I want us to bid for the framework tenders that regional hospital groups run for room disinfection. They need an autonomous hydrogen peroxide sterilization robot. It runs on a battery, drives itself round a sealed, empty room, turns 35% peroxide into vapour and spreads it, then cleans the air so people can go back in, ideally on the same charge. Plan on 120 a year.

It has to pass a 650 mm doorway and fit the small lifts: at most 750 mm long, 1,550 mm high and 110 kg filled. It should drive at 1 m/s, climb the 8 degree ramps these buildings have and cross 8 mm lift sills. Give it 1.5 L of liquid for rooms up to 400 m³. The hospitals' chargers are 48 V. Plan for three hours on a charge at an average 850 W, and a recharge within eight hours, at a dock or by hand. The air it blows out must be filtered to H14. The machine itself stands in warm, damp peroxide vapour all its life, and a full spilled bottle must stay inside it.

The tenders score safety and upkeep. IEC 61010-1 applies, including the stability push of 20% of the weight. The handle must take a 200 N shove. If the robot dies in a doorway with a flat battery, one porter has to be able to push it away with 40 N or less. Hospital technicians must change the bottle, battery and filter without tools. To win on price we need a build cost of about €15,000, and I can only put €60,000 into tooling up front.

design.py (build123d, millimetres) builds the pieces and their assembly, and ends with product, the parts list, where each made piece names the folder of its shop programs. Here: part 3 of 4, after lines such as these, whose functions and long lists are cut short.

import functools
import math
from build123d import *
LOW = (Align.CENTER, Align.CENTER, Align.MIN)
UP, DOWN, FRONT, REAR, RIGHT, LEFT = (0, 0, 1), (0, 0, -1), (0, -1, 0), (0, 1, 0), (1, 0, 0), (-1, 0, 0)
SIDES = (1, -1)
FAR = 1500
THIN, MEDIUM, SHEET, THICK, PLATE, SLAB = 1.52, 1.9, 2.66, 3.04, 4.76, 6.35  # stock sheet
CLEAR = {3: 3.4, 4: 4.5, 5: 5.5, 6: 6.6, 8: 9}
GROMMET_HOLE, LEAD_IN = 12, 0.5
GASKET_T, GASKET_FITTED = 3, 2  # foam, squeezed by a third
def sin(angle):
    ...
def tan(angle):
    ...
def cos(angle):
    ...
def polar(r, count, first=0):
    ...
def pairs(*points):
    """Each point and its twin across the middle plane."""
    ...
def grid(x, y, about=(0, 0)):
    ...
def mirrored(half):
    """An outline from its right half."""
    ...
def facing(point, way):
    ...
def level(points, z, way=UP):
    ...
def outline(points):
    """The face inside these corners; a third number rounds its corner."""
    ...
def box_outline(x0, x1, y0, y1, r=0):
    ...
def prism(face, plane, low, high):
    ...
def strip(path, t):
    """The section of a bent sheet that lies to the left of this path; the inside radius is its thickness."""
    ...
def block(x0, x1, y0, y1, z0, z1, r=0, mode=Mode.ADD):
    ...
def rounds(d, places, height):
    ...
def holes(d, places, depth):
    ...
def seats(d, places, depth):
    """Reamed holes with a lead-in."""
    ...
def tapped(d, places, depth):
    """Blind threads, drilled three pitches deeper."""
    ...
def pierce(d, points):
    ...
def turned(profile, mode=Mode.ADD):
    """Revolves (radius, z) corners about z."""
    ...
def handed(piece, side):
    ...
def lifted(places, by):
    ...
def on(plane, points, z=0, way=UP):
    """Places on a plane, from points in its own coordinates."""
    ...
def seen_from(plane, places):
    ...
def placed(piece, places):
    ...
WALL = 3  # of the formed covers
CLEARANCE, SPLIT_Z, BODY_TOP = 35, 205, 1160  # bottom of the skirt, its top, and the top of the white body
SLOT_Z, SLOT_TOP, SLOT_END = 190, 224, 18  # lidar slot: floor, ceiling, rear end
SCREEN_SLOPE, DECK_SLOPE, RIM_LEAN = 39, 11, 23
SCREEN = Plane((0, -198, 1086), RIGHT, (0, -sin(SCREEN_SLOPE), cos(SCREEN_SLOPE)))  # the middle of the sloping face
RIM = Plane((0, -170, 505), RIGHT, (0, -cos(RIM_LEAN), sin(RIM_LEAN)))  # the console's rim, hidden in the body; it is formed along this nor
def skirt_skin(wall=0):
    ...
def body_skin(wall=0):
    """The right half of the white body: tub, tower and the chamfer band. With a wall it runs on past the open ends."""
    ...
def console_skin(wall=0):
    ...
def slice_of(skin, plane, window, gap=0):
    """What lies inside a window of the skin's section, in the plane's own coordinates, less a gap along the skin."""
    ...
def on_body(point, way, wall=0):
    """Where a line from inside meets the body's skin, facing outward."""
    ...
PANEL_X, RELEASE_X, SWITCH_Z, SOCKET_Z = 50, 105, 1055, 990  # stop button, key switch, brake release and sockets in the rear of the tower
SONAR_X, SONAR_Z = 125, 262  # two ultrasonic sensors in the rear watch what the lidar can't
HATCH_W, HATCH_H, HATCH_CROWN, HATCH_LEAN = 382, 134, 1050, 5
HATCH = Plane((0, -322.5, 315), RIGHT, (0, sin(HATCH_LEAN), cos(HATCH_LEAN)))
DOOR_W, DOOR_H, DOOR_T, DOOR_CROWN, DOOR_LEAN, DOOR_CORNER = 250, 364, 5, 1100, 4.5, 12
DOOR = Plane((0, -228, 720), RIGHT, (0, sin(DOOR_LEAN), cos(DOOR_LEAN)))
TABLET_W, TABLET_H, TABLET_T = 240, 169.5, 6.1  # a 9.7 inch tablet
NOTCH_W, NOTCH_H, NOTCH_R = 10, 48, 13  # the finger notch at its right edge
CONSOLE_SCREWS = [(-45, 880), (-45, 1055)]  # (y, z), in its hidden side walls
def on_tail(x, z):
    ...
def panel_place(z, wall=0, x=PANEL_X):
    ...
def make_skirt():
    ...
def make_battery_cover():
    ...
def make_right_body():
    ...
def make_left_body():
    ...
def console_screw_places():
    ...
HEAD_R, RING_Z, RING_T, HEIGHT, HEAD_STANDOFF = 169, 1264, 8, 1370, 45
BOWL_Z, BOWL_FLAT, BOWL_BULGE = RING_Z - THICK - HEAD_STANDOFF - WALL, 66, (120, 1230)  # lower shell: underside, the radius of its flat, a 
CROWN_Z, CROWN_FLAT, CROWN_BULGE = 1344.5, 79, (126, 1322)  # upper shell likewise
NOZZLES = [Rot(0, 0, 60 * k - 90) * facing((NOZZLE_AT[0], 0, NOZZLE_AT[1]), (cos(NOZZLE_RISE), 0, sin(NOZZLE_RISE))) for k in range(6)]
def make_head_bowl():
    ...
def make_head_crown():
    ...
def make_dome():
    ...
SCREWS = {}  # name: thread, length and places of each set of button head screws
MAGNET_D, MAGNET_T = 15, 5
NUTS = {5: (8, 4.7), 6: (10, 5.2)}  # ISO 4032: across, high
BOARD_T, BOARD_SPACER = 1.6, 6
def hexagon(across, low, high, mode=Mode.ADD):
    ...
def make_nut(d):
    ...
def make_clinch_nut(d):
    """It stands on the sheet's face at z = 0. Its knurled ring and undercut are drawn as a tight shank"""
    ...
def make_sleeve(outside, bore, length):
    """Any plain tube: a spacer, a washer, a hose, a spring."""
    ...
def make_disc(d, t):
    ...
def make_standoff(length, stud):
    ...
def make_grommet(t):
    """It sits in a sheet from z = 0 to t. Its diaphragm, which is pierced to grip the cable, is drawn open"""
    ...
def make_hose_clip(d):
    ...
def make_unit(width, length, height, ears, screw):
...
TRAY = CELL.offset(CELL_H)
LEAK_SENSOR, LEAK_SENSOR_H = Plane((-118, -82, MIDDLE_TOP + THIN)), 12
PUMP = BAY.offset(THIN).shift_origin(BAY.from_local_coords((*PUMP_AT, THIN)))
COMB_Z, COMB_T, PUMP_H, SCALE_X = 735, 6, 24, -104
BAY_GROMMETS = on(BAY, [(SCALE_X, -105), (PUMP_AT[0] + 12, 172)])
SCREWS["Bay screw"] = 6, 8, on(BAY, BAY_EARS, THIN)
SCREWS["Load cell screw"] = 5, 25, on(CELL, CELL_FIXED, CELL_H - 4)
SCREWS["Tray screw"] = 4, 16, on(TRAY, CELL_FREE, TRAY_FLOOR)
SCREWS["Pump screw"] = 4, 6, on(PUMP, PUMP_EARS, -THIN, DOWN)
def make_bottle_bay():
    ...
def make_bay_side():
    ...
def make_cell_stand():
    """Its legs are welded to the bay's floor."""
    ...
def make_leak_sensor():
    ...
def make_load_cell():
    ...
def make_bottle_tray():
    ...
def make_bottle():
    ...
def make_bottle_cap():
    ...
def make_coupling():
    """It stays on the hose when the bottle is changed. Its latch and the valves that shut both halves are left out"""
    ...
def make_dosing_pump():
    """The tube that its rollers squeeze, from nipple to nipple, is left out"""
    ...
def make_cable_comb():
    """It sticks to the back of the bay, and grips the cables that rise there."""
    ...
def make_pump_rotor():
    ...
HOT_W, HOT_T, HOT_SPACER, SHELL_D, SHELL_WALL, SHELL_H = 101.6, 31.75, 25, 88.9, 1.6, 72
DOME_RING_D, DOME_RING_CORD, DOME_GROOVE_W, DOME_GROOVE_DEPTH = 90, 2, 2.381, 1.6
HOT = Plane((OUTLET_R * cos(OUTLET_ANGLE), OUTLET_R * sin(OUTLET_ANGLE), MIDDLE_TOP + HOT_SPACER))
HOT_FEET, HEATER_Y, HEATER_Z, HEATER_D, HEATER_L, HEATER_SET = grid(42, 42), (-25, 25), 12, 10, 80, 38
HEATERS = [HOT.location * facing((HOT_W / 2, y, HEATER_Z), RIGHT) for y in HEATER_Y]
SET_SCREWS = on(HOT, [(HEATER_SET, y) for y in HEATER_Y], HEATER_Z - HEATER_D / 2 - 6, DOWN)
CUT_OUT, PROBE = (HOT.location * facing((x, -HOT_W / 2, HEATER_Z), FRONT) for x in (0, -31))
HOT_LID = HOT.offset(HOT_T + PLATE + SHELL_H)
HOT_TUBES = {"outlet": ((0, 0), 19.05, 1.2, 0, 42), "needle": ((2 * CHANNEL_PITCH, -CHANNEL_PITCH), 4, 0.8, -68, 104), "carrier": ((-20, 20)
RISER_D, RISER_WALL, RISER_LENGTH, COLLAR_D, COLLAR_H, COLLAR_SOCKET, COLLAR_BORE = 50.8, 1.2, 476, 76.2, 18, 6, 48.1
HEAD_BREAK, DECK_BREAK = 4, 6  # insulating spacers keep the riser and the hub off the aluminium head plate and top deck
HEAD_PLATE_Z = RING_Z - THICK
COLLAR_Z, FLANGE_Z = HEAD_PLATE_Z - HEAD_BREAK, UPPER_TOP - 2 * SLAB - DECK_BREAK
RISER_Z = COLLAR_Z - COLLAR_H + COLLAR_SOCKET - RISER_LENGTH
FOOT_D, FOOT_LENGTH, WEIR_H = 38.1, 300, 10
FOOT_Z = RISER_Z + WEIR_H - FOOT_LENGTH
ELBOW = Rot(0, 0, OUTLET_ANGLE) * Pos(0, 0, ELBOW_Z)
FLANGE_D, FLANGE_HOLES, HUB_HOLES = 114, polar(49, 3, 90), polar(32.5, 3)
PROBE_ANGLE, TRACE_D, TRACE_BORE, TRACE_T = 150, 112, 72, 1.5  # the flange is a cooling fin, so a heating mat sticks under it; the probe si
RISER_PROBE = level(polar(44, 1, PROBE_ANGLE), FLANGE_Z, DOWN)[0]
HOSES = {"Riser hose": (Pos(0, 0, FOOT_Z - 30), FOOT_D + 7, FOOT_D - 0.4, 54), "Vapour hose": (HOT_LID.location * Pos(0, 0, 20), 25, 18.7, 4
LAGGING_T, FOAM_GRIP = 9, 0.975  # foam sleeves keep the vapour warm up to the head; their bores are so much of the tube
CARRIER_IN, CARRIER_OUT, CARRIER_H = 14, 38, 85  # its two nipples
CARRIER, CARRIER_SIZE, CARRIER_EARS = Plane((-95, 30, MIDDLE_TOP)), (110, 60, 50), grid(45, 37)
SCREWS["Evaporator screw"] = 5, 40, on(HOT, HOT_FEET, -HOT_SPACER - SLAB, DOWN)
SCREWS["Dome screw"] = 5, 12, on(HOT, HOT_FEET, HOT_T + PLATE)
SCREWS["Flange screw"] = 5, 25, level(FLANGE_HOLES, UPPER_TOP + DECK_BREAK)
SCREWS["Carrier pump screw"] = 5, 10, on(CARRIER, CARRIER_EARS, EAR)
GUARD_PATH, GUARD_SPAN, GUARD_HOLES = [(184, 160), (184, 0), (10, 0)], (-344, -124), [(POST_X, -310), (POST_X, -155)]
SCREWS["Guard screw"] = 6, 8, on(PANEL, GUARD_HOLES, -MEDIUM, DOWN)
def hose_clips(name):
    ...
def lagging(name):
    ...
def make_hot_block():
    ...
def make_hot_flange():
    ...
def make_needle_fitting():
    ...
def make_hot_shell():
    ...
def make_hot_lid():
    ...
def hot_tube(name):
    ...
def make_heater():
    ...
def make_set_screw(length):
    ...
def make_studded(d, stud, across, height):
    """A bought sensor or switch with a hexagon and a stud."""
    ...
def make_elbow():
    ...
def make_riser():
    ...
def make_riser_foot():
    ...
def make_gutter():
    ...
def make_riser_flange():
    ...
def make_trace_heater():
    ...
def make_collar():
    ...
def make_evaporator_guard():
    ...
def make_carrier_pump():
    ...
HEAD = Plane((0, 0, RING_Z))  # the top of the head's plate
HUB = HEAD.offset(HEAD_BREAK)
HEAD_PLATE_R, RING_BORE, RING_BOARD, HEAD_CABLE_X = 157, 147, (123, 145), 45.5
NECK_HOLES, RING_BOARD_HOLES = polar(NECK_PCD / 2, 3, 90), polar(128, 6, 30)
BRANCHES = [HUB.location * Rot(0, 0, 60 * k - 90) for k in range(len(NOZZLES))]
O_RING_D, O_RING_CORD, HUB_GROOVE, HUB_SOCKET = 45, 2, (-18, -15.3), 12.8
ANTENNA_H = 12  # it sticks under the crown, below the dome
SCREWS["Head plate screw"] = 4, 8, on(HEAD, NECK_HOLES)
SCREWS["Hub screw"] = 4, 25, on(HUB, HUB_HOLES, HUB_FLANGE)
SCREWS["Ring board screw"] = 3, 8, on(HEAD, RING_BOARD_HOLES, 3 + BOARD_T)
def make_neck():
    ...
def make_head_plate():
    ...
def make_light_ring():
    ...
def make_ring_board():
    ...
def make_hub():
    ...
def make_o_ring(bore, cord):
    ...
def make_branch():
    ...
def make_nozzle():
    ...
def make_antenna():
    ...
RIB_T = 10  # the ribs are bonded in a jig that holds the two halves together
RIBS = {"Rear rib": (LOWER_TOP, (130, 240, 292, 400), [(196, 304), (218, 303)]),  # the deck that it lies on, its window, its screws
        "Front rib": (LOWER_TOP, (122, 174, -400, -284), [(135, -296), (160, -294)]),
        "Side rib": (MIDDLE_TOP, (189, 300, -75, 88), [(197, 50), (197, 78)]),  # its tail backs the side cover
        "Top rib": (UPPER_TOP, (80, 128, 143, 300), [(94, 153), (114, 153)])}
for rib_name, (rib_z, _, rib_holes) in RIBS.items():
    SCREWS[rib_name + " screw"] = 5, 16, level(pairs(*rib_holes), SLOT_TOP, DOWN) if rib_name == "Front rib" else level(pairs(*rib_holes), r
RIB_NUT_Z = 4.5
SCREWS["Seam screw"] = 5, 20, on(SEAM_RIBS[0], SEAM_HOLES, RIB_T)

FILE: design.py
def make_rear_rib():
    z, window, points = RIBS["Rear rib"]
    return make_plate(slice_of(body_skin(WALL), Plane.XY.offset(z), box_outline(*window), 0.08), RIB_T, [(CLEAR[5], points)])


def make_wall_rib(name, side):
    """Its edge follows the leaning wall, less a film of adhesive."""
    z, window, points = RIBS[name]
    inward = -Vector(*points[0]).normalized()
    inside = Pos(inward * 0.07 - Vector(0, 0, z)) * body_skin(WALL)
    with BuildPart() as rib:
        block(*window, 0, RIB_T, 4)
        add(inside, mode=Mode.INTERSECT)
        holes(CLEAR[5], level(points, RIB_T), RIB_T)
        if name == "Front rib":
            add([prism(Pos(p) * outline(polar((NUTS[5][0] + 0.4) / 2 / cos(30), 6)), Plane.XY, RIB_NUT_Z, RIB_T) for p in points], mode=Mode.SUBTRACT)
    return handed(rib.part, side)


# The covers carry magnets, and lie flush. Those at the sides hold on steel keepers and come off by a grip close under the top magnet; the battery's is pulled off by its lower edge.
KEEPER_W, KEEPER_T, KEEPER_FOOT, KEEPER_HOLES = 50, 3.42, 32, [(-22, -11), (-22, 11)]  # the longest bears a push of 180 N
KEEPERS = {"Side keeper": (96, 2.4), "Top keeper": (142, -3.2)}  # height, lean toward the foot
SIDE_MAGNETS = [(60, 314, "Side keeper"), (190, 311, "Side keeper"), (120, 965, "Top keeper")]  # (y, z)
COVER_GRIP_AT, COVER_GRIPS = (90, 900), {"Right cover-1": "Cover grip-1", "Left cover-1": "Cover grip-2"}  # (y, z), where the cover is almost flat
REAR_MAGNETS, REAR_MAGNET_Z, REAR_MAGNET_D, REAR_MAGNET_T = (164, 182), (-10, 10), 10, 10  # (x, z) of the battery cover's pair
# The hatch stands on the lid of the electrical box by two ribs; a push on either end rocks it off.
HATCH_RIB_X, HATCH_RIB_W, HATCH_RIB_H, HATCH_MAGNET_Y = 60, 15.875, 95.25, 38
HATCH_MAGNETS, HATCH_RIBS = on(LID, grid(HATCH_RIB_X, HATCH_MAGNET_Y), MEDIUM), LID.offset(MEDIUM + MAGNET_T)


def hatch_seat():
    """The hatch's inner face at the right rib, less a film of adhesive, as seen from the backs of the magnets."""
    y = HATCH_CROWN - math.sqrt((HATCH_CROWN - WALL) ** 2 - HATCH_RIB_X ** 2)
    return Plane(seen_from(HATCH_RIBS, [HATCH.location * facing((HATCH_RIB_X, y, 0), (HATCH_RIB_X, y - HATCH_CROWN, 0))])[0]).offset(-0.05)


def make_hatch_rib(side):
    with BuildPart() as rib:
        block(HATCH_RIB_X - HATCH_RIB_W / 2, HATCH_RIB_X + HATCH_RIB_W / 2, -HATCH_RIB_H / 2, HATCH_RIB_H / 2, 0, 80)
        split(bisect_by=hatch_seat(), keep=Keep.BOTTOM)
    return handed(rib.part, side)


def cover_grip_places():
    spot = on_body((0, *COVER_GRIP_AT), RIGHT) * Pos(0, 0, 0.05)  # on a film of adhesive
    p, n = spot.position, Plane(spot).z_dir
    return [facing((s * p.X, p.Y, p.Z), (s * n.X, n.Y, n.Z)) for s in SIDES]


def make_cover_grip():
    with BuildPart() as grip:
        turned([(0, 0), (12, 0), (12, 2), (8, 6), (8, 12), (15, 19), (15, 23, 2), (0, 23)])
    return grip.part


def make_keeper(name):
    height, lean = KEEPERS[name]
    with BuildPart() as keeper:
        add(prism(strip([(-KEEPER_FOOT, 0), (0, 0), (-height * tan(lean), height)], KEEPER_T), Plane.XZ, -KEEPER_W / 2, KEEPER_W / 2))
        holes(CLEAR[5], level(KEEPER_HOLES, KEEPER_T), KEEPER_T)
    return keeper.part


@functools.cache
def catches():
    """The places of the keepers by name, and of the four magnets on the battery cover and then of those on the sides."""
    x, z = REAR_MAGNETS
    rear = facing(*max(skirt_skin(WALL).find_intersection_points(Axis((x, 0, z), REAR)), key=lambda hit: hit[0].Y))
    spots = [("Side keeper", rear, REAR_MAGNET_Z, REAR_MAGNET_T, SLOT_TOP, -1)]
    spots += [(name, on_body((0, y, z), RIGHT, WALL), (0,), MAGNET_T, *((LOWER_TOP, 1) if name == "Side keeper" else (UPPER_TOP - SLAB, -1))) for y, z, name in SIDE_MAGNETS]
    keepers, magnets = {name: [] for name in KEEPERS}, []
    for name, spot, heights, thick, deck, way in spots:
        lean, normal = KEEPERS[name][1], Plane(spot).z_dir
        for s in SIDES:
            out, at = Vector(s * normal.X, normal.Y).normalized(), Vector(s * spot.position.X, spot.position.Y, spot.position.Z)
            square = out * cos(lean) + Vector(0, 0, way * sin(lean))
            face = at - square * (thick + 0.06 + max(heights) * tan(0.25))  # less a film of adhesive
            foot = Plane(face + out * abs(face.Z - deck) * tan(lean) + Vector(0, 0, deck - face.Z), out, (0, 0, way))
            keepers[name].append(foot.location)
            magnets += [facing(face + (foot.z_dir * cos(lean) - out * sin(lean)) * h, square) for h in heights]
    return keepers, magnets


def keeper_screws(*names):
    return [keeper * place for name in names for keeper in catches()[0][name] for place in level(KEEPER_HOLES, KEEPER_T)]


# The console hangs on four flanged sleeves, which take the screws' force to the front posts, and bear on both lips of the slot. In each post's slot a tapped strip stands on the middle deck, and sets the height.
SLEEVE_D, SLEEVE_FLANGE = 15.8, (22.225, 3)
POST_FACES = [Plane((s * (POST_X + POST / 2), y, z), (0, s, 0), (s, 0, 0)).location for y, z in CONSOLE_SCREWS for s in SIDES]
NUT_STRIPS = [Plane((s * (POST_X + POST / 2 - SLOT_LIP), FRONT_POST_Y, MIDDLE_TOP), (0, -s, 0), (-s, 0, 0)).location for s in SIDES]
SLOT_NUTS = on(BAY, BAY_EARS) + [PANEL.location * Pos(x, y) * Rot(0, 180, 0) for x, y in PANEL_HOLES + GUARD_HOLES]


def make_nut_strip():
    heights = [z - MIDDLE_TOP for _, z in CONSOLE_SCREWS]
    return make_plate(box_outline(-6, 6, 0, round(heights[-1] + 14), 1), PLATE, [(6, [(0, h) for h in heights])])


def sleeve_length():
    """Under its flange."""
    return round(max(place.position.X for place in console_screw_places()) - POST_X - POST / 2 + 0.4, 1)


def make_console_sleeve():
    (flange_d, t), length, bore = SLEEVE_FLANGE, sleeve_length(), CLEAR[6] / 2
    with BuildPart() as sleeve:
        turned([(bore, 0), (SLEEVE_D / 2 - 0.3, 0), (SLEEVE_D / 2, 0.3), (SLEEVE_D / 2, length), (flange_d / 2, length), (flange_d / 2, length + t), (bore, length + t)])
    return sleeve.part


def make_back_plate():
    low = (BODY_TOP - 12 - RIM.origin.Z) / cos(RIM_LEAN)
    return make_plate(slice_of(console_skin(WALL), RIM.offset(WALL), box_outline(-FAR, FAR, low, FAR)), WALL, [])


# ---------------------------------------------------------------- tablet
DISPLAY_W, DISPLAY_H, GLASS_T, TABLET_CORNER = 197, 148, 0.7, 8
HOME_X, HOME_D, CAMERA_D = 109, 11, 3
CRADLE = SCREEN.offset(-2 * WALL)
TABLET_PORT = level([(-80, 0)], -10, DOWN)[0]  # power and data come by a socket in its back, through the cradle's window
TABLET_PLUG = CRADLE.offset(WALL).location * TABLET_PORT


def make_cradle():
    w, h, y = TABLET_W / 2 + 5, TABLET_H / 2 + 5, NOTCH_H / 2
    ear = [(w, -y - 4, 3), (TABLET_W / 2 + NOTCH_W, 4 - y, 8), (TABLET_W / 2 + NOTCH_W, y - 4, 8), (w, y + 4, 3)]  # it is the floor of the finger notch
    return make_plate(outline([(-w, -h, 14), (w, -h, 14), *ear, (w, h, 14), (-w, h, 14)]), WALL, [], [box_outline(30 - w, w - 30, 29 - h, h - 29, 14)])


def make_tablet():
    with BuildPart() as tablet:
        block(-TABLET_W / 2, TABLET_W / 2, -TABLET_H / 2, TABLET_H / 2, 0, TABLET_T, TABLET_CORNER)
        chamfer(tablet.faces().sort_by(Axis.Z)[-1].edges(), 0.6)
        block(-DISPLAY_W / 2, DISPLAY_W / 2, -DISPLAY_H / 2, DISPLAY_H / 2, TABLET_T - GLASS_T, TABLET_T, mode=Mode.SUBTRACT)
        holes(HOME_D, [Pos(HOME_X, 0, TABLET_T)], 0.4)
        holes(CAMERA_D, [Pos(-HOME_X, 0, TABLET_T)], 0.4)
        rounds(17, lifted([TABLET_PORT], -10), 10)
        holes(12, [TABLET_PORT], PLUG_THREAD + 2)
    return tablet.part


def make_display():
    with BuildPart() as display:
        Box(DISPLAY_W, DISPLAY_H, GLASS_T, align=LOW)
    return display.part


# ---------------------------------------------------------------- the door turns on two dowels behind it, until it lies on the edge of its opening; a push on its right side opens it
DOOR_PIVOT, DOOR_SWING, LUG_W, LUG_H, BLOCK_H, DOWEL_D, DOWEL_L = (22 - DOOR_W / 2, 15), 115, 16, 30, 14, 6, 28
CATCH_X, STRIKER_D, STRIKER_T, LATCH_D, LATCH_OUT, LATCH_L = DOOR_W / 2 - 10, 15, 0.76, 10, 5, 20

LUGS = [DOOR.location * Pos(*DOOR_PIVOT, z) for z in (DOOR_H / 2 - LUG_H, -DOOR_H / 2)]
DOWELS = [DOOR.location * facing((*DOOR_PIVOT, s * (DOOR_H / 2 + BLOCK_H - 1 - DOWEL_L)), (0, 0, s)) for s in SIDES]


def door_inside(x):
    """The door's inner face at x, facing inward, in the door's coordinates."""
    y = DOOR_CROWN - math.sqrt((DOOR_CROWN - DOOR_T) ** 2 - x * x)
    return facing((x, y, 0), (-x, DOOR_CROWN - y, 0))


CATCH = door_inside(CATCH_X) * Pos(0, 0, 0.03)
LATCH = CATCH * Pos(0, 0, STRIKER_T + 0.02)


def make_door_lug():
    with BuildPart() as lug:
        with BuildSketch():
            add(outline(mirrored([(LUG_W / 2, -12), (LUG_W / 2, 7, 6.5)])))
            with Locations((-DOOR_PIVOT[0], DOOR_CROWN - DOOR_PIVOT[1])):
                Circle(DOOR_CROWN - DOOR_T, mode=Mode.INTERSECT)
            pierce(DOWEL_D + 0.2, [(0, 0)])
        extrude(amount=LUG_H)
    return lug.part


def make_hinge_block(side):
    """Upper (1) or lower (-1)."""
    (x, y), near, inside = DOOR_PIVOT, side * (DOOR_H / 2 + 0.3), DOOR.to_local_coords(console_skin(WALL))
    with BuildPart() as hinge:
        block(x - 22, x + 22, -20, y + 8, *sorted((near, near + side * BLOCK_H)), 4)
        add(inside, mode=Mode.INTERSECT)
        split(bisect_by=Plane((0, 0, near + side * BLOCK_H), z_dir=(0, 1, -side)).offset(2))
        holes(DOWEL_D + 0.3, [facing((x, y, near), (0, 0, -side))], BLOCK_H)
    return hinge.part


def make_catch_block():
    """It stands back, so that the door can be pushed in to free the latch."""
    inside = DOOR.to_local_coords(console_skin(WALL))
    face = LATCH * Pos(0, 0, LATCH_OUT)
    with BuildPart() as catch:
        block(CATCH_X - 13, CATCH_X + 28, 0, 30, -12, 12)
        add(inside, mode=Mode.INTERSECT)
        holes(2 * (DOOR_W / 2 - CATCH_X + 8), [face], 30)
        holes(LATCH_D + 0.2, lifted([face], LATCH_L), LATCH_L)
    return catch.part


def make_push_latch():
    with BuildPart() as latch:
        turned([(0, 0), (3.5, 0), (3.5, LATCH_OUT - 1), (6, LATCH_OUT - 1), (6, LATCH_OUT), (LATCH_D / 2, LATCH_OUT), (LATCH_D / 2, LATCH_OUT + LATCH_L), (0, LATCH_OUT + LATCH_L)])
    return latch.part


# ---------------------------------------------------------------- the handle, on a plate that closes the top of the body
HANDLE_POST, HANDLE_POSTS = 56, pairs((60, 140))
HANDLE_Z = UPPER_TOP + HANDLE_POST + SLAB  # the plate's top
GRIP_D, GRIP_HALF, GRIP_AT, SPIGOT_D, SPIGOT_L, HANDLE_ARM_W = 22.225, 140, (224, 5.5), 12, 14, 28
HANDLE_THREAD = 11.5
SPIGOT_R = SPIGOT_D / 2 - 0.04  # room for the adhesive
HANDLE_ARM = [(119, 0), (166, 0, 9), (181, -20, 3), (237, -5, 4), (237, 17.5, 4), (119, 17.5, 3)]  # (y, z over the plate)
HANDLE_HOLES = [(GRIP_HALF + HANDLE_ARM_W / 2, y) for y in (126, 141)]
SCREWS["Handle post screw, thread lock"] = 8, 20, level(HANDLE_POSTS, UPPER_TOP - SLAB, DOWN)
SCREWS["Handle plate screw, thread lock"] = 8, 20, level(HANDLE_POSTS, HANDLE_Z)
SCREWS["Handle arm screw, thread lock"] = 6, 16, level(pairs(*HANDLE_HOLES), HANDLE_Z - SLAB, DOWN)


def whole(half):
    edges = [edge for edge in half.edges() if edge.center().X > 1]
    face = Face(Wire(edges + [edge.mirror(Plane.YZ) for edge in edges]))
    return face if face.normal_at().Z > 0 else -face


def make_handle_plate():
    half = slice_of(body_skin(WALL), Plane.XY.offset(BODY_TOP), box_outline(0, 173, 112, FAR), 1.2)
    return make_plate(whole(half), SLAB, passing("Handle plate screw, thread lock", "Handle arm screw, thread lock"))


def make_right_handle_arm():
    with BuildPart() as arm:
        add(prism(outline(HANDLE_ARM), Plane.YZ, GRIP_HALF, GRIP_HALF + HANDLE_ARM_W))
        tapped(6, level(HANDLE_HOLES, 0, DOWN), HANDLE_THREAD)
        seats(SPIGOT_D, [facing((GRIP_HALF, *GRIP_AT), LEFT)], SPIGOT_L + 2)
    return arm.part


def make_left_handle_arm():
    return mirror(make_right_handle_arm(), Plane.YZ)


def make_grip():
    end, r = GRIP_HALF + SPIGOT_L, SPIGOT_R
    half = [(0, end), (r - 0.5, end), (r, end - 0.5), (r, GRIP_HALF), (GRIP_D / 2, GRIP_HALF)]
    with BuildPart() as grip:
        turned(half + [(x, -z) for x, z in half[::-1]])
    return grip.part


# ---------------------------------------------------------------- stop button, key switch, brake release, sockets and sensors in the rear
DEVICE_DEPTH = 38
DEVICE_PORT = level([(0, 0)], -DEVICE_DEPTH, DOWN)[0]  # each is unplugged here before a half of the body comes off


@functools.cache
def devices():
    """Stop button, key switch, charging socket, USB socket, the two rear sensors, brake release."""
    places = [(place.position, Plane(place).z_dir) for place in (panel_place(SWITCH_Z), panel_place(SOCKET_Z), on_tail(SONAR_X, SONAR_Z))]
    return [facing((s * p.X, p.Y, p.Z), (s * n.X, n.Y, n.Z)) for p, n in places for s in SIDES] + [panel_place(SWITCH_Z, x=RELEASE_X)]


def plugs():
    return [device * DEVICE_PORT for device in devices()] + [TABLET_PLUG]


def make_device(front):
    with BuildPart() as device:
        turned([(0, -DEVICE_DEPTH), (10, -DEVICE_DEPTH), (10, -14), (11, -14), (11, 0), (15, 0), *front])
        holes(12, [DEVICE_PORT], PLUG_THREAD + 2)
    return device.part


SWITCH_FRONT, SOCKET_FRONT, SONAR_FRONT = [(15, 10, 2), (0, 10)], [(15, 3, 1), (9, 3), (9, -10), (0, -10)], [(15, 3, 1), (9, 3), (8, 2), (0, 2)]


def make_stop_knob():
    with BuildPart() as knob:
        turned([(0, 10), (9, 10), (9, 16), (20, 18), (20, 28, 6), (0, 30)])
    return knob.part


def make_device_nut():
    with BuildPart() as nut:
        hexagon(26, 0, 5)
        holes(22, [Pos(0, 0, 5)], 5)
    return nut.part


# ================================================================ the decks, with the holes for all of this
RISER_LANE, LOW_LANE = -46, -96  # y of the cables that rise behind the bottle bay, and from the chassis
LOWER_LANES = dict(field=-76, lidar=-66, can=-54, torque=-42, charge=-29, **{name: LANES[name] for name in ("battery_plus", "battery_minus")}, wheels_plus=44, wheels_minus=54, brake=76)
MIDDLE_LANES = dict(scale=SCALE_X, ethernet=-94, riser=-85, can=-57, probe=52, heater_plus=92, heater_minus=102,
                    **{name: LANES[name] for name in ("stop", "twelve", "key", "dosing")}, **{name: LOWER_LANES[name] for name in ("lidar", "charge")})
LOWER_ENTRY, LOWER_ENTRY_HOLES = Plane((0, LOW_LANE, LOWER_TOP)), (-92, 92)
MIDDLE_ENTRY, MIDDLE_ENTRY_HOLES = Plane((0, RISER_LANE, MIDDLE_TOP)), (-121, 30, 121)
SCREWS["Lower entry screw"] = 4, 16, on(LOWER_ENTRY, [(x, 0) for x in LOWER_ENTRY_HOLES], ENTRY_T)
SCREWS["Middle entry screw"] = 4, 16, on(MIDDLE_ENTRY, [(x, 0) for x in MIDDLE_ENTRY_HOLES], ENTRY_T)
TERMINAL_X = SWITCH_BOARD.origin.X - BOARD_T - 5  # the wires in the switch board's terminals
OUTPUT_Y, RELEASE_AT = dict(carrier=82, ring=102), (180, 100)  # where two of them, and the brake release's lead, rise through the middle deck
MIDDLE_GROMMETS = [(TERMINAL_X, OUTPUT_Y["carrier"]), (TERMINAL_X, OUTPUT_Y["ring"]), RELEASE_AT]
UPPER_GROMMETS = pairs((68, 0))


def make_lower_deck():
    half = slice_of(body_skin(WALL), Plane.XY.offset(LOWER_TOP), box_outline(0, FAR, -FAR, FAR), 1.2)
    return make_plate(whole(half), SLAB, [
        on_deck(5, keeper_screws("Side keeper")), *passing("Pillar top screw, thread lock", "Lower post screw, thread lock", "Front rib screw"),
        *under_screws("Box screw", "Floor sensor screw", "Slot floor screw", "Driver screw", "Air box screw", "Sensor screw", "Rear rib screw", "Duct screw", "Release unit screw", "Lower entry screw")], entry_slots(LOWER_ENTRY_HOLES, LOW_LANE))


def make_middle_deck():
    return make_plate(outline(mirrored([(145, -190, 10), (150, -120, 10), (205, -120, 10), (205, 185, 10)])), SLAB, [
        (GROMMET_HOLE, MIDDLE_GROMMETS), (FOOT_D + 6, [(0, 0)]), *passing("Middle deck screw, thread lock", "Upper post screw, thread lock", "Evaporator screw"),
        *under_screws("Carrier pump screw", "Side rib screw", "Middle entry screw")], entry_slots(MIDDLE_ENTRY_HOLES, RISER_LANE))


def make_top_deck():
    edge = POST_X + POST / 2
    return make_plate(outline(mirrored([(edge, -66, 6), (edge, 98, 6), (193, 98, 6), (193, 168, 24)])), SLAB, [
        (GROMMET_HOLE, UPPER_GROMMETS), (COLLAR_D + 2, [(0, 0)]), on_deck(5, keeper_screws("Top keeper")),
        *passing("Top deck screw, thread lock", "Flange screw", "Handle post screw, thread lock"), *under_screws("Top rib screw")])


# ================================================================ cables and hoses
def cable(d, *corners, finish="black rubber", ends_on="frame"):
    """A cable along straights, with bends of a little over three diameters. Heavy leads are single cores; any other is a sheath that holds all the cores of what it feeds."""
    p = [Vector(corner) for corner in corners]
    ways = [(b - a).normalized() for a, b in zip(p, p[1:])]
    through = [(p[0], ways[0])]
    for corner, a, b in zip(p[1:], ways, ways[1:]):
        back = 3.1 * d * tan(a.get_angle(b) / 2)
        through += [(corner - a * back, a), (corner + b * back, b)]
    through = [["frame", [round(c, 2) for c in point], [round(c, 3) for c in way]] for point, way in through + [(p[-1], ways[-1])]]
    through[-1][0] = ends_on
    return {"d": d, "finish": finish, "through": through}


def wiring():
    y0, z0, top = BOX.origin.Y - TERMINAL_DEPTH, BOX_ENTRY.origin.Z, BOX.origin.Z + RAIL_Y + MODULE_H / 2
    lane, under, hot, block_front = RISER_LANE, SLOT_TOP - 17, HOT.origin.Z + HEATER_Z, HOT.origin.Y - HOT_W / 2
    computer, computer_z, computer_top = PANEL.origin.Y - COMPUTER_SIZE[2], PANEL.origin.Z - 35, PANEL.origin.Z + COMPUTER_SIZE[1] / 2
    board_front, board_top = SWITCH_BOARD.origin.Y - SWITCH_BOARD_SIZE[0] / 2 + 2, SWITCH_BOARD.origin.Z + SWITCH_BOARD_SIZE[1] / 2 - 2
    driver_side, driver_front, pump, bottle, lid = DRIVER_SIZE[0] / 2, DRIVER.origin.Y - DRIVER_SIZE[1] / 2, PUMP.origin, TRAY.origin, HOT_LID.origin
    stop, key, charge, usb, right_sonar, left_sonar, release, tablet = ([tuple((place * Pos(0, 0, PLUG_L + z)).position) for z in (reach, 0)] for place, reach in zip(plugs(), (35, 20, 30, 18, 16, 13, 30, 30)))
    eye, ceiling = FLOOR_SENSORS[0].position + (0, FLOOR_SENSOR_SIZE[1] / 2, 0), SLOT_TOP - 6
    stub, inlet, mat = STUB * Pos(0, 0, STUB_L - 12), CARRIER.origin + (CARRIER_IN, 0, CARRIER_H + 1), polar(46, 1, PROBE_ANGLE + 45)[0]
    heaters = [(HOT.origin.X + HOT_W / 2 + 4, HOT.origin.Y + y, hot) for y in HEATER_Y]
    beyond, cell, scale_z = heaters[0][0] + 18, CELL.origin + (-70, 0, 10), BAY_GROMMETS[0].position.Z
    needle, carrier = ((lid.X + at[0], lid.Y + at[1], lid.Z + low + length - 10) for at, _, _, low, length in (HOT_TUBES["needle"], HOT_TUBES["carrier"]))
    wheel, (probe, residue), gauge = WHEEL_D / 2, (place.position for place in SENSORS), RISER_PROBE.position
    samples = [place.position for place in on(DUCT_FACE, SAMPLE_AT, -3)]
    blue, red, black, yellow, hose = "blue rubber", "red silicone", "black silicone", "yellow rubber", "white silicone"

    def lead(name, *corners, finish=blue):
        return cable(GAUGE[name], *corners, finish=black if "minus" in name else finish)

    def from_box(name, y):
        return (LANES[name], y0, top), (LANES[name], y0, z0), (LANES[name], y, z0)

    def rising(name, z):
        """From the box through the middle deck."""
        jog = [(LANES[name], lane, 415), (MIDDLE_LANES[name], lane, 495)] if LANES[name] != MIDDLE_LANES[name] else []
        return *from_box(name, lane), *jog, (MIDDLE_LANES[name], lane, z)

    def falling(name, z):
        """From the box through the lower deck."""
        jog = [(LANES[name], LOW_LANE, 345), (LOWER_LANES[name], LOW_LANE, 270)] if LANES[name] != LOWER_LANES[name] else []
        return *from_box(name, LOW_LANE), *jog, (LOWER_LANES[name], LOW_LANE, z)

    def both_decks(name, low, high):
        return (LOWER_LANES[name], LOW_LANE, low), (LOWER_LANES[name], LOW_LANE, 275), (MIDDLE_LANES[name], lane, 335), (MIDDLE_LANES[name], lane, high)

    def from_coupler(name):
        y = COUPLER.origin.Y - COUPLER_SIZE[2] / 2
        return (LOWER_LANES[name], y, COUPLER.origin.Z + COUPLER_SIZE[1] / 2), (LOWER_LANES[name], y, 180)

    def from_lidar(x):
        return (x, LIDAR_Y + 30, LIDAR_Z + 8), (x, -205, LIDAR_Z + 8), (x, -165, under)

    def to_computer(name):
        return [(MIDDLE_LANES[name], computer, computer_z)]

    def link(a, b, d, drop, depth, finish=red):
        """A wire between the lower terminals of two modules."""
        z, y = top - MODULE_H, BOX.origin.Y - depth
        return cable(d, (a, y, z), (a, y, z - drop), (b, y, z - drop), (b, y, z), finish=finish)

    def at(name, offset=0):
        return MODULES[name][0] + offset

    def from_board(name, z):
        y = SWITCH_BOARD.origin.Y - OUTPUTS_AT[name]
        jog = [(TERMINAL_X, y, board_top + 14), (TERMINAL_X, OUTPUT_Y[name], board_top + 48)] if name in OUTPUT_Y else []
        return (TERMINAL_X, y, board_top), *jog, (TERMINAL_X, OUTPUT_Y.get(name, y), z)

    def to_board(x, height):
        z = SWITCH_BOARD.origin.Z + height
        return (x, 20, z), (TERMINAL_X, 50, z), (TERMINAL_X, board_front, z)

    def through_neck(s):
        return (s * UPPER_GROMMETS[0][0], 0, UPPER_TOP - 40), (s * UPPER_GROMMETS[0][0], 0, UPPER_TOP + 20), (s * (HEAD_CABLE_X - 2), 0, UPPER_TOP + 60), (s * (HEAD_CABLE_X - 2), 0, RING_Z - 35), (s * HEAD_CABLE_X, 0, RING_Z - 15)

    supply_z, release_front = SWITCH_BOARD.origin.Z + SUPPLY_AT, RELEASE.origin.Y - RELEASE_SIZE[1] / 2
    return [
        # 48 V
        *[lead(name, *falling(name, 213), *from_coupler(name)[::-1], finish=red) for name in ("battery_plus", "battery_minus")],
        *[lead(name, *falling(name, under), (LOWER_LANES[name], driver_front, under), finish=red) for name in ("wheels_plus", "wheels_minus")],
        *[cable(GAUGE["motor"], (s * driver_side, -25, under), (s * 114, -25, under), (s * 114, -78, 152), (s * 114, -55, wheel), (s * 114, AXLE_Y, wheel), (s * (TRACK / 2 - AXLE_END + 6), AXLE_Y, wheel), ends_on=arm)
          for s, arm in zip(SIDES, ("right arm", "left arm"))],  # the loop is slack for the arm's swing
        lead("charge", (GLAND_X, CONTACTS.origin.Y, BASE_TOP + 6), (GLAND_X, CONTACTS.origin.Y, COUPLER.origin.Z), (28, -185, COUPLER.origin.Z), (28, COUPLER.origin.Y - COUPLER_SIZE[2], COUPLER.origin.Z), finish=red),
        lead("charge", *from_coupler("charge"), *both_decks("charge", 213, 935), (PANEL_X + 4, lane, SOCKET_Z), *charge, finish=red),
        lead("heater_plus", *rising("heater_plus", hot + 8), (HOT.origin.X - 3, block_front - 12, hot + 2), finish=red),
        lead("heater_plus", (HOT.origin.X + 7.5, block_front - 8, hot), (beyond, block_front - 8, hot), (beyond, heaters[0][1] - 2.2, hot), (heaters[0][0], heaters[0][1] - 2.2, hot), finish=red),
        lead("heater_minus", *rising("heater_minus", hot - 8), (120, block_front - 18, hot - 8), (beyond + 10, block_front - 18, hot - 8), (beyond + 10, heaters[0][1] + 2.2, hot - 2), (heaters[0][0], heaters[0][1] + 2.2, hot - 2)),
        cable(5, (heaters[0][0], heaters[0][1] + 2.5, hot + 2.5), (beyond, heaters[0][1] + 2.5, hot + 2.5), (beyond, heaters[1][1], hot), heaters[1], finish=red),  # the second cartridge's two leads of 1 mm2, in glass silk
        lead("air_heater", *from_box("air_heater", -60), (AIR_GROMMET_AT[0], 0, z0), (AIR_GROMMET_AT[0], AIR_HEATER.origin.Y + 21, z0), (BLOWER_X + AIR_HEATER_SIZE / 2, AIR_HEATER.origin.Y + 21, z0), finish=red),
        link(at("Breaker", -9), at("Contactor"), 7, 24, 16), link(at("Contactor", 9), at("Fuse block", 16), 7, 24, 16), link(at("Breaker", 9), at("Fuse block", -16), 7, 24, 25, black),
        link(at("Breaker", -9), at("Fuse block", -8), 3.2, 12, 32), link(at("Fuse block", -8), at("Converter", 16), 3.2, 20, 37), link(at("Fuse block", -16), at("Stepper driver", 6), 2.5, 10, 37),
        link(at("Fuse block", 16), at("Heater relay"), 4.2, 15, 32), link(at("Fuse block", 4), at("Air heater relay"), 3.2, 12, 42),
        link(at("Precharge module", 3), at("Breaker", -9), 2.5, 12, 57), link(at("Precharge module", -3), at("Fuse block", 16), 2.5, 18, 57),
        # 24 V and 12 V
        link(at("Converter", -8), at("PLC", 22), 2.5, 18, 16), link(at("Converter", -16), at("Safety relay"), 2.5, 10, 16), link(at("Safety relay", 6), at("Contactor", -9), 2.5, 10, 42),
        lead("twenty_four", *from_box("twenty_four", -80), (LANES["twenty_four"], -80, supply_z), (-140, -80, supply_z), *to_board(-140, SUPPLY_AT), finish=red),
        lead("twelve", *rising("twelve", computer_z), *to_computer("twelve"), finish=red),
        cable(4.5, *from_board("blower", 504), (-80, SWITCH_BOARD.origin.Y - OUTPUTS_AT["blower"], 504), (-80, 0, 504), (-80, 0, BLOWER.origin.Z + 63)),
        cable(4, *from_board("flap", 492), (ACTUATOR.origin.X + 24, 140, 492), (ACTUATOR.origin.X + 24, 140, ACTUATOR.origin.Z + ACTUATOR_SIZE[1] / 2)),
        cable(4, *from_board("carrier", MIDDLE_TOP + 28), (TERMINAL_X, CARRIER.origin.Y + CARRIER_SIZE[1] / 2, MIDDLE_TOP + 28)),
        cable(3.5, *from_board("ring", 1000), *through_neck(-1), (-HEAD_CABLE_X, 0, RING_Z + 26), (-RING_BOARD[0] + 25, 0, RING_Z + 26), (-RING_BOARD[0] + 12, 0, RING_Z + 8), (-RING_BOARD[0] - 2, 0, RING_Z + 5.5)),
        lead("dosing", *rising("dosing", pump.Z), (pump.X - 21, lane, pump.Z), finish=black),
        # stop circuit, key and brake release
        lead("stop", *rising("stop", 940), (-60, -72, 968), (92, -72, 1030), (92, 50, SWITCH_Z), *stop, finish=yellow),
        lead("field", *falling("field", under), (LOWER_LANES["field"], -130, under), *from_lidar(-26)[::-1], finish=yellow),
        lead("torque", (at("Safety relay", 6), y0 - 22, top), (at("Safety relay", 6), y0 - 22, z0), (LANES["torque"], y0 - 4, z0), *falling("torque", under)[2:], (LOWER_LANES["torque"], driver_front, under), finish=yellow),
        link(at("Safety relay", -6), at("Contactor", 3), 2.5, 10, 47, yellow), link(at("Precharge module"), at("Safety relay", -6), 2.5, 10, 25, yellow),  # the mirror contact, and the precharge's control
        lead("key", *rising("key", 1030), (-54, 0, 1030), (-54, 80, 1030), *key, finish=yellow),
        lead("brake", (*RELEASE_AT, LOWER_TOP + RELEASE_SIZE[2]), (*RELEASE_AT, 1000), *release, finish=yellow),
        lead("brake", (180, release_front, 265), (180, 8, 265), (145, 2, 265), (LOWER_LANES["brake"], LOW_LANE, 265), (LOWER_LANES["brake"], LOW_LANE, under), (LOWER_LANES["brake"], -50, under), (driver_side, -50, under), finish=yellow),
        # the PLC's lines to both heater relays, to the stepper driver (step and enable), and from the safety relay
        link(at("PLC", -24), at("Heater relay"), 2.5, 26, 52, blue), link(at("PLC", -12), at("Air heater relay"), 2.5, 21, 52, blue), link(at("PLC"), at("Stepper driver"), 3, 16, 52, blue), link(at("PLC", 12), at("Safety relay"), 2.5, 10, 52, blue),
        # signals
        lead("sensors", *from_box("sensors", probe.Y), probe + (0, 0, SENSOR_HEIGHTS[0])),
        cable(3, probe + (-10, 0, 80), residue + (0, 0, 80), residue + (0, 0, SENSOR_HEIGHTS[1]), finish=blue),
        cable(3, *left_sonar[::-1], (probe.X + 11.5, left_sonar[0][1], SONAR_Z), finish=blue),
        cable(3, *right_sonar[::-1], (100, right_sonar[0][1], SONAR_Z - 20), (probe.X + 14, right_sonar[0][1], SONAR_Z - 20), finish=blue),
        lead("can", (-10, driver_front, ceiling), (-10, -140, ceiling), (-22, -170, ceiling), (-22, -212, ceiling), (-eye.X - 8, -240, ceiling), (-eye.X - 8, eye.Y, ceiling)),
        lead("can", (8 - eye.X, eye.Y, ceiling), (8 - eye.X, -244, ceiling), (eye.X - 8, -244, ceiling), (eye.X - 8, eye.Y, ceiling)),
        lead("outputs", *from_box("outputs", -60), *to_board(LANES["outputs"], INPUTS_AT)),
        lead("scale", *rising("scale", scale_z), (SCALE_X, -90, scale_z), (cell.X - 18, cell.Y, scale_z - 25), cell + (-18, 0, 0), cell),
        cable(2.5, LEAK_SENSOR.origin + (0, 0, LEAK_SENSOR_H), (LEAK_SENSOR.origin.X, LEAK_SENSOR.origin.Y, cell.Z - 5), cell + (-18, 0, -5), cell + (0, 0, -5), finish=blue),  # on from there in the scale's sheath
        lead("probe", *from_box("probe", -106), (LANES["probe"], -106, 450), (MIDDLE_LANES["probe"], -106, 450), (MIDDLE_LANES["probe"], lane, 450), (MIDDLE_LANES["probe"], lane, hot), (PROBE.position.X, block_front - 32, hot), (PROBE.position.X, block_front - 24, hot)),
        lead("riser", *rising("riser", 985), (gauge.X, gauge.Y, 985), gauge + (0, 0, -24)),
        cable(2.5, gauge + (0, 0, -24), gauge + (0, 0, -45), (*mat, FLANGE_Z - 45), (*mat, FLANGE_Z - TRACE_T), finish=red),  # the heating mat's two cores come up in the riser probe's sheath
        lead("ethernet", *rising("ethernet", computer_z), *to_computer("ethernet")),
        lead("lidar", *from_lidar(-15), (LOWER_LANES["lidar"], -125, under), *both_decks("lidar", under, computer_z), *to_computer("lidar")),
        lead("can", (LOWER_LANES["can"], driver_front, under), *both_decks("can", under, computer_z), *to_computer("can")),
        cable(4, (-30, 125, computer_top), (-30, 125, 1010), (-30, 60, 1010), (-95, -60, 1010), *tablet, finish=blue),
        cable(4, (*usb[0][:2], computer_top), *usb, finish=blue),
        cable(3, (-5, 125, computer_top), (-5, 125, 975), (30, 60, 975), *through_neck(1), (HEAD_CABLE_X, 0, RING_Z + 50), (0, 0, RING_Z + 50), (0, 0, CROWN_Z - WALL - ANTENNA_H)),
        cable(3, (COMPUTER_AT[0] + COMPUTER_SIZE[0] / 2, 131, PANEL.origin.Z), (SPEAKER_AT[0] - 17, 131, PANEL.origin.Z)),
        lead("tacho", *from_box("tacho", -104), (LANES["tacho"], -104, BLOWER.origin.Z), (-99, -60, BLOWER.origin.Z), (-99, BLOWER.origin.Y - 63, BLOWER.origin.Z)),
        # peroxide, carrier air and gas samples: silicone hoses of 3 and 7 mm bore; they stand among the cables, and their ferrules are left out
        cable(6, (bottle.X, bottle.Y, bottle.Z + TRAY_SEAT + BOTTLE_H + COUPLING_H - 9), (bottle.X, bottle.Y, 892), (pump.X - 12, pump.Y - 15, 892), (pump.X - 12, pump.Y - 15, pump.Z + 26), finish=hose),
        cable(6, (pump.X + 12, pump.Y - 15, pump.Z + 26), (pump.X + 12, pump.Y - 15, BAY_GROMMETS[1].position.Z), (pump.X + 12, -20, BAY_GROMMETS[1].position.Z), (*needle[:2], BAY_GROMMETS[1].position.Z), needle, finish=hose),
        cable(11, CARRIER.origin + (CARRIER_OUT, 0, CARRIER_H + 1), (CARRIER.origin.X + CARRIER_OUT, CARRIER.origin.Y, 730), (*carrier[:2], 730), carrier, finish=hose),
        cable(11, stub.position, (inlet.X, stub.position.Y, 560), (inlet.X, 120, 660), (inlet.X, inlet.Y, 660), inlet, finish=hose),
        cable(SAMPLE_D - 0.2, samples[0], (samples[0].X, probe.Y, samples[0].Z), (probe.X + 16, probe.Y, samples[0].Z), finish=hose),
        cable(SAMPLE_D - 0.2, samples[1], (samples[1].X, probe.Y - 22, samples[1].Z), (residue.X + 25, probe.Y - 22, samples[1].Z), (residue.X + 12, residue.Y - 10.5, samples[1].Z), finish=hose),
    ]


# ================================================================ the assembly
def every(name, places, which=None):
    """The names of a piece's copies."""
    return [f"{name}-{k + 1}" for k in which or range(len(places))]


def put(names, way, travel):
    return {"put": names.split(", ") if isinstance(names, str) else names, "from": [round(c, 5) for c in way], "travel": travel}


def route(names, *moves):
    """A way in of several straight moves, given from the place outward."""
    return {"put": names, "path": [list(move) for move in moves]}


def each(name, places, travel, which=None):
    """Steps that bring copies along their own z, those of one direction together."""
    ways = {}
    for k in which or range(len(places)):
        ways.setdefault(tuple(round(c, 5) + 0 for c in Plane(places[k]).z_dir), []).append(f"{name}-{k + 1}")
    return [put(names, way, travel) for way, names in ways.items()]


def drive(name, which=None):
    _, length, places = SCREWS[name]
    return each(name, places, length + 4, which)


def group(name, steps, way, travel):
    """What is built aside, and then put in as one."""
    return [{"group": name, "steps": steps}, put("@" + name, way, travel)]


def first(names):
    return {"put": names.split(", ")}


def made(material, finish, **more):
    return {"material": material, "finish": finish, **more}


def bought(name, finish, grams, material="ABS", **more):
    return {"bought": name, "finish": finish, "material": material, "grams": grams, **more}


def hinge(name, base, moves, at, axis, **more):
    return {"name": name, "type": "hinge", "on": base, "moves": moves, "at": list(at), "axis": list(axis), **more}


if __name__ == "__main__":
    keepers, BATTERY_MAGNETS, MAGNETS = catches()[0], catches()[1][:4], HATCH_MAGNETS + catches()[1][4:]
    SCREWS["Keeper screw"] = 5, 8, keeper_screws(*KEEPERS)

    SCREWS["Console screw"] = 6, 25, lifted(POST_FACES, sleeve_length() + SLEEVE_FLANGE[1])
    DECK_GROMMETS = level(MIDDLE_GROMMETS, MIDDLE_TOP - SLAB) + level(UPPER_GROMMETS, UPPER_TOP - SLAB)
    HEAD_GROMMETS = on(HEAD, pairs((HEAD_CABLE_X, 0)), -THICK)
    DEVICES, PLUGS = devices(), plugs()
    FLANGE_SPACERS, HUB_SPACERS = level(FLANGE_HOLES, FLANGE_Z + SLAB) + level(FLANGE_HOLES, UPPER_TOP), level(HUB_HOLES, COLLAR_Z) + on(HEAD, HUB_HOLES)
    DEVICE_NUTS = [place * Pos(0, 0, -WALL - 0.1) * Rot(180, 0, 0) for place in DEVICES]

    assembly = Compound(children=[
        # chassis
        Pos(0, 0, BASE_Z) * make_base_plate(),  # Base plate-1
        *placed(make_castor_bracket(), lifted(CASTOR_PLATES, BASE_TOP)),  # Castor bracket
        *placed(make_castor_plate(), CASTOR_PLATES),  # Castor plate
        *placed(make_castor_fork(), CASTORS),  # Castor fork
        *placed(make_castor_wheel(), CASTOR_WHEELS),  # Castor wheel
        *placed(make_nut(6), CASTOR_NUTS),  # Castor nut
        *placed(make_sleeve(*BRACKET_WASHER), BRACKET_WASHERS),  # Bracket washer
        *placed(make_clevis(), CLEVISES),  # Clevis
        *placed(make_disc(*CLEVIS_DOWEL), TOE_DOWELS),  # Clevis dowel
        *placed(make_swing_arm(), ARMS),  # Swing arm
        *placed(make_bush(), BUSHES),  # Pivot bush
        *placed(make_pivot_pin(), PINS),  # Pivot pin
        *placed(make_e_clip(), CLIPS),  # E-clip
        *placed(make_axle_cap(), CAPS),  # Axle cap
        *placed(make_hub_stator(), WHEELS),  # Hub motor stator
        *placed(make_hub_rotor(), WHEELS),  # Hub motor rotor
        *placed(make_sleeve(35, AXLE_D, 10), HUB_BEARINGS),  # Hub bearing
        *placed(make_tyre(), WHEELS),  # Tyre
        *placed(make_spring_rod(), RODS),  # Spring rod
        *placed(make_spring(), SPRINGS),  # Suspension spring
        *placed(make_sleeve(ROD_GUIDE, ROD_D - 0.3, BUFFER_T), BUFFERS),  # Buffer
        BATTERY.location * make_battery(),  # Battery-1
        BATTERY.location * make_coupler_bracket(),  # Coupler bracket-1
        COUPLER.location * make_coupler(),  # Battery coupler-1
        HOUSING.offset(BATTERY_H - (PAD_T - PAD_FITTED) / 2).location * make_battery_pad(),  # Battery pad-1
        HOUSING.location * make_battery_housing(),  # Battery housing-1
        CONTACTS.location * make_charging_block(),  # Charging block-1
        *placed(make_disc(CONTACT_D, 6), on(CONTACTS, CONTACT_AT, 4)),  # Charging contact
        LIDAR.location * make_lidar_bracket(),  # Lidar bracket-1
        LIDAR.location * make_lidar(),  # Lidar-1
        *placed(make_unit(*FLOOR_SENSOR_SIZE, FLOOR_SENSOR_EARS, 4), FLOOR_SENSORS),  # Floor sensor
        # frame
        *placed(make_pillar(), level(PILLAR_AT, BASE_TOP)),  # Pillar
        Pos(0, 0, SLOT_TOP) * make_lower_deck(),  # Lower deck-1
        Pos(0, 0, SLOT_Z - THIN) * make_slot_floor(),  # Slot floor-1
        *placed(make_post(LOWER_POST), level(LOWER_POSTS, LOWER_TOP)),  # Lower post
        Pos(0, 0, MIDDLE_TOP - SLAB) * make_middle_deck(),  # Middle deck-1
        *placed(make_post(UPPER_POST), level(UPPER_POSTS, MIDDLE_TOP)),  # Upper post
        Pos(0, 0, UPPER_TOP - SLAB) * make_top_deck(),  # Top deck-1
        *placed(make_slot_nut(), SLOT_NUTS),  # Slot nut
        *placed(make_nut_strip(), NUT_STRIPS),  # Nut strip
        LOWER_ENTRY.location * make_entry(LOWER_LANES, LOWER_ENTRY_HOLES),  # Lower cable entry-1
        MIDDLE_ENTRY.location * make_entry(MIDDLE_LANES, MIDDLE_ENTRY_HOLES),  # Middle cable entry-1
        *placed(make_grommet(SLAB), DECK_GROMMETS),  # Deck grommet
        *placed(make_clinch_nut(5), RAIL_NUTS + ACTUATOR_NUTS + LID_NUTS),  # Clinch nut M5
        *placed(make_clinch_nut(4), ENTRY_NUTS + FRAME_NUTS),  # Clinch nut M4
        *placed(make_clinch_nut(3), BOARD_NUTS),  # Clinch nut M3
        # electrics
        DRIVER.location * make_unit(*DRIVER_SIZE, DRIVER_EARS, 4),  # Wheel driver-1
        BOX.location * make_electrical_box(),  # Electrical box-1
        *placed(make_box_end(), side_walls(BOX, BOX_W / 2 - END_INSET, SHEET)),  # Box end
        BOX_FRAME.offset(-PLATE).location * make_box_frame(),  # Box frame-1
        BOX_FRAME.location * make_front_gasket(),  # Front gasket-1
        BOX_FACE.offset(-PLATE).location * make_box_front(),  # Box front-1
        BOX_ENTRY.location * make_entry(LANES, BOX_ENTRY_HOLES),  # Box cable entry-1
        on(BOX, [(0, RAIL_Y)], SHEET)[0] * make_rail(),  # DIN rail-1
        module("PLC"),  # PLC-1
        module("Converter"),  # Converter-1
        module("Stepper driver"),  # Stepper driver-1
        module("Safety relay"),  # Safety relay-1
        module("Heater relay"),  # Heater relay-1
        module("Contactor"),  # Contactor-1
        module("Precharge module"),  # Precharge module-1
        module("Breaker"),  # Breaker-1
        module("Fuse block"),  # Fuse block-1
        module("Air heater relay"),  # Air heater relay-1
        BOX_FACE.location * make_lid_gasket(),  # Lid gasket-1
        LID.location * make_box_lid(),  # Box lid-1
        RELEASE.location * make_unit(*RELEASE_SIZE, RELEASE_EARS, 4),  # Brake release unit-1
        PANEL.offset(-PLATE).location * make_computer_panel(),  # Computer panel-1
        on(PANEL, [COMPUTER_AT])[0] * make_unit(*COMPUTER_SIZE, COMPUTER_EARS, 4),  # Navigation computer-1
        on(PANEL, [SPEAKER_AT])[0] * make_speaker(),  # Speaker-1
        SWITCH_BOARD.location * make_switch_board(),  # Switch board-1
        *placed(make_sleeve(6, 3.2, BOARD_SPACER), on(SWITCH_BOARD, SWITCH_BOARD_HOLES, -BOARD_SPACER)),  # Switch board spacer
        SENSORS[0] * make_sensor(SENSOR_HEIGHTS[0]),  # Peroxide probe-1
        SENSORS[1] * make_sensor(SENSOR_HEIGHTS[1]),  # Residue sensor-1
        # air
        AIR.offset(-GASKET_FITTED).location * make_air_box_gasket(),  # Air box gasket-1
        *placed(make_sleeve(10, 5.3, GASKET_FITTED), on(AIR, AIR_FEET, -GASKET_FITTED)),  # Air box spacer
        AIR.location * make_air_box_half(1),  # Right air box half-1
        AIR.location * make_air_box_half(-1),  # Left air box half-1
        AIR_FRONT.location * make_blower_plate(),  # Blower plate-1
        AIR_REAR.location * make_filter_plate(),  # Filter plate-1
        *placed(make_filter_rail(), on(FILTER_SEAT, [(0, s * GUIDE_AT) for s in SIDES])),  # Filter rail
        on(FILTER_SEAT, [FILTER_STOP_AT])[0] * make_standoff(STOP_L, 8),  # Filter stop-1
        STUB * make_carrier_stub(),  # Carrier stub-1
        CATALYST.location * make_catalyst(),  # Catalyst-1
        Plane(CATALYST.origin + (-CATALYST_W / 2, 0, 0), FRONT, LEFT).location * make_catalyst_gasket(),  # Catalyst gasket-1
        FLAP.location * make_flap_shaft(),  # Flap shaft-1
        FLAP.offset(-SHAFT / 2 - MEDIUM - FLAP_SEAL_T).location * make_flap_seal(),  # Flap seal-1
        FLAP.offset(-SHAFT / 2 - MEDIUM).location * make_flap(),  # Flap-1
        *placed(make_flap_bearing(), [Plane(FLAP.origin + (s * AIR_W / 2, 0, 0), (0, s, 0), (s, 0, 0)).location for s in SIDES]),  # Flap bearing
        ACTUATOR.location * make_actuator(),  # Flap actuator-1
        ACTUATOR.location * make_actuator_hub(),  # Actuator hub-1
        *placed(make_filter_gasket(), [FILTER.offset(z).location for z in (-FILTER_GASKET_T, FILTER_T)]),  # Filter gasket
        FILTER.location * make_filter(),  # H14 filter-1
        FILTER_FRAME.location * make_filter_frame(),  # Filter frame-1
        *placed(make_thumb_screw(16), FILTER_SCREWS),  # Filter screw
        FILTER_FRAME.offset(PLATE).location * make_cuff(),  # Duct cuff-1
        DUCT.location * make_duct(),  # Intake duct-1
        *placed(make_duct_side(), side_walls(DUCT, DUCT_W / 2 - END_INSET, MEDIUM)),  # Duct side
        DUCT_FACE.location * make_duct_front(),  # Duct front-1
        DUCT_BACK.offset(0.4 + DUCT_GAP - DUCT_GASKET_T).location * make_duct_gasket(),  # Duct gasket-1
        *placed(make_thumb_screw(10), LID_SCREWS + BATTERY_SCREWS + on(FILTER_SEAT, [FILTER_KEEP_AT])),  # Thumb screw
        AIR_HEATER.location * make_air_heater(),  # Air heater-1
        on(AIR_FRONT, [AIR_GROMMET_AT])[0] * make_grommet(PLATE),  # Air box grommet-1
        BLOWER.location * make_blower(),  # Blower-1
        BLOWER.location * make_impeller(),  # Blower impeller-1
        HOSES["Riser hose"][0] * make_sleeve(*HOSES["Riser hose"][1:]),  # Riser hose-1
        *placed(make_hose_clip(HOSES["Riser hose"][1]), hose_clips("Riser hose")),  # Riser hose clip
        # liquid
        BAY.location * make_bottle_bay(),  # Bottle bay-1
        *placed(make_bay_side(), side_walls(BAY, BAY_W / 2 - 3, THIN)),  # Bay side
        STAND.location * make_cell_stand(),  # Cell stand-1
        LEAK_SENSOR.location * make_leak_sensor(),  # Leak sensor-1
        *placed(make_grommet(THIN), BAY_GROMMETS),  # Bay grommet
        CELL.location * make_load_cell(),  # Load cell-1
        CELL.offset(OVERLOAD_GAP + OVERLOAD_L).location * make_set_screw(OVERLOAD_L),  # Overload screw, thread lock-1
        TRAY.location * make_bottle_tray(),  # Bottle tray-1
        TRAY.offset(TRAY_SEAT).location * make_bottle(),  # Bottle-1
        TRAY.offset(TRAY_SEAT).location * make_bottle_cap(),  # Bottle cap-1
        TRAY.offset(TRAY_SEAT + BOTTLE_H).location * make_coupling(),  # Bottle coupling-1
        PUMP.location * make_dosing_pump(),  # Dosing pump-1
        PUMP.location * make_pump_rotor(),  # Dosing pump rotor-1
        PUMP.offset(PUMP_H).location * make_disc(56, 1.5),  # Dosing pump cover-1
        Pos(0, 0, COMB_Z) * make_cable_comb(),  # Cable comb-1
        # vapour
        HOT.location * make_hot_block(),  # Evaporator block-1
        HOT.offset(HOT_T - DOME_GROOVE_DEPTH / 2).location * make_o_ring(DOME_RING_D, DOME_RING_CORD),  # Evaporator O-ring-1
        HOT.offset(HOT_T).location * make_hot_flange(),  # Evaporator flange-1
        HOT.offset(HOT_T + PLATE).location * make_hot_shell(),  # Evaporator shell-1
        on(HOT_LID, [HOT_TUBES["needle"][0]], PLATE)[0] * make_needle_fitting(),  # Needle fitting-1
        HOT_LID.location * make_hot_lid(),  # Evaporator lid-1
        hot_tube("outlet"),  # Outlet tube-1
        hot_tube("needle"),  # Drip needle-1
        hot_tube("carrier"),  # Carrier tube-1
        HOT.offset(HOT_T + PLATE + 3).location * make_sleeve(SHELL_D + 12, FOAM_GRIP * SHELL_D, SHELL_H - 3),  # Insulating jacket-1
        *placed(make_sleeve(12, 5.3, HOT_SPACER), on(HOT, HOT_FEET, -HOT_SPACER)),  # Evaporator spacer
        *placed(make_heater(), HEATERS),  # Cartridge heater
        *placed(make_set_screw(6), SET_SCREWS),  # Heater set screw
        CUT_OUT * make_studded(4, 6, 16, 12),  # Thermal cut-out-1
        *placed(make_studded(6, 10, 10, 24), [PROBE, RISER_PROBE]),  # Temperature probe
        CARRIER.location * make_carrier_pump(),  # Carrier pump-1
        PANEL.location * make_evaporator_guard(),  # Evaporator guard-1
        HOSES["Vapour hose"][0] * make_sleeve(*HOSES["Vapour hose"][1:]),  # Vapour hose-1
        *placed(make_hose_clip(HOSES["Vapour hose"][1]), hose_clips("Vapour hose")),  # Vapour hose clip
        Pos(0, 0, RISER_Z) * make_riser(),  # Riser-1
        Pos(0, 0, FOOT_Z) * make_riser_foot(),  # Riser foot-1
        Pos(0, 0, RISER_Z - THICK) * make_gutter(),  # Riser gutter-1
        lagging("Foot insulation"),  # Foot insulation-1
        lagging("Riser insulation"),  # Riser insulation-1
        lagging("Neck insulation"),  # Neck insulation-1
        ELBOW * make_elbow(),  # Vapour elbow-1
        Pos(0, 0, FLANGE_Z) * make_riser_flange(),  # Riser flange-1
        Pos(0, 0, FLANGE_Z - TRACE_T) * make_trace_heater(),  # Flange heater-1
        *placed(make_sleeve(10, 5.3, DECK_BREAK), FLANGE_SPACERS),  # Flange spacer
        Pos(0, 0, COLLAR_Z) * make_collar(),  # Riser collar-1
        *placed(make_sleeve(8, 4.3, HEAD_BREAK), HUB_SPACERS),  # Hub spacer
        # head
        Pos(0, 0, BOWL_Z) * make_neck(),  # Neck-1
        Location() * make_head_bowl(),  # Head bowl-1
        *placed(make_standoff(HEAD_STANDOFF, 8), level(NECK_HOLES, BOWL_Z + WALL)),  # Head standoff
        Pos(0, 0, HEAD_PLATE_Z) * make_head_plate(),  # Head plate-1
        *placed(make_grommet(THICK), HEAD_GROMMETS),  # Head grommet
        HEAD.offset(3).location * make_ring_board(),  # Ring board-1
        *placed(make_sleeve(6, 3.2, 3), on(HEAD, RING_BOARD_HOLES)),  # Ring board spacer
        HUB.location * make_hub(),  # Manifold hub-1
        HUB.offset(sum(HUB_GROOVE) / 2).location * make_o_ring(O_RING_D, O_RING_CORD),  # O-ring-1
        *placed(make_branch(), BRANCHES),  # Manifold tube
        HEAD.location * make_light_ring(),  # Light ring-1
        Location() * make_head_crown(),  # Head crown-1
        Pos(0, 0, CROWN_Z - WALL) * make_antenna(),  # Antenna-1
        Location() * make_dome(),  # Dome-1
        *placed(make_nozzle(), NOZZLES),  # Nozzle
        # covers
        Location() * make_skirt(),  # Skirt-1
        Location() * make_battery_cover(),  # Battery cover-1
        Location() * make_right_body(),  # Right body-1
        Location() * make_left_body(),  # Left body-1
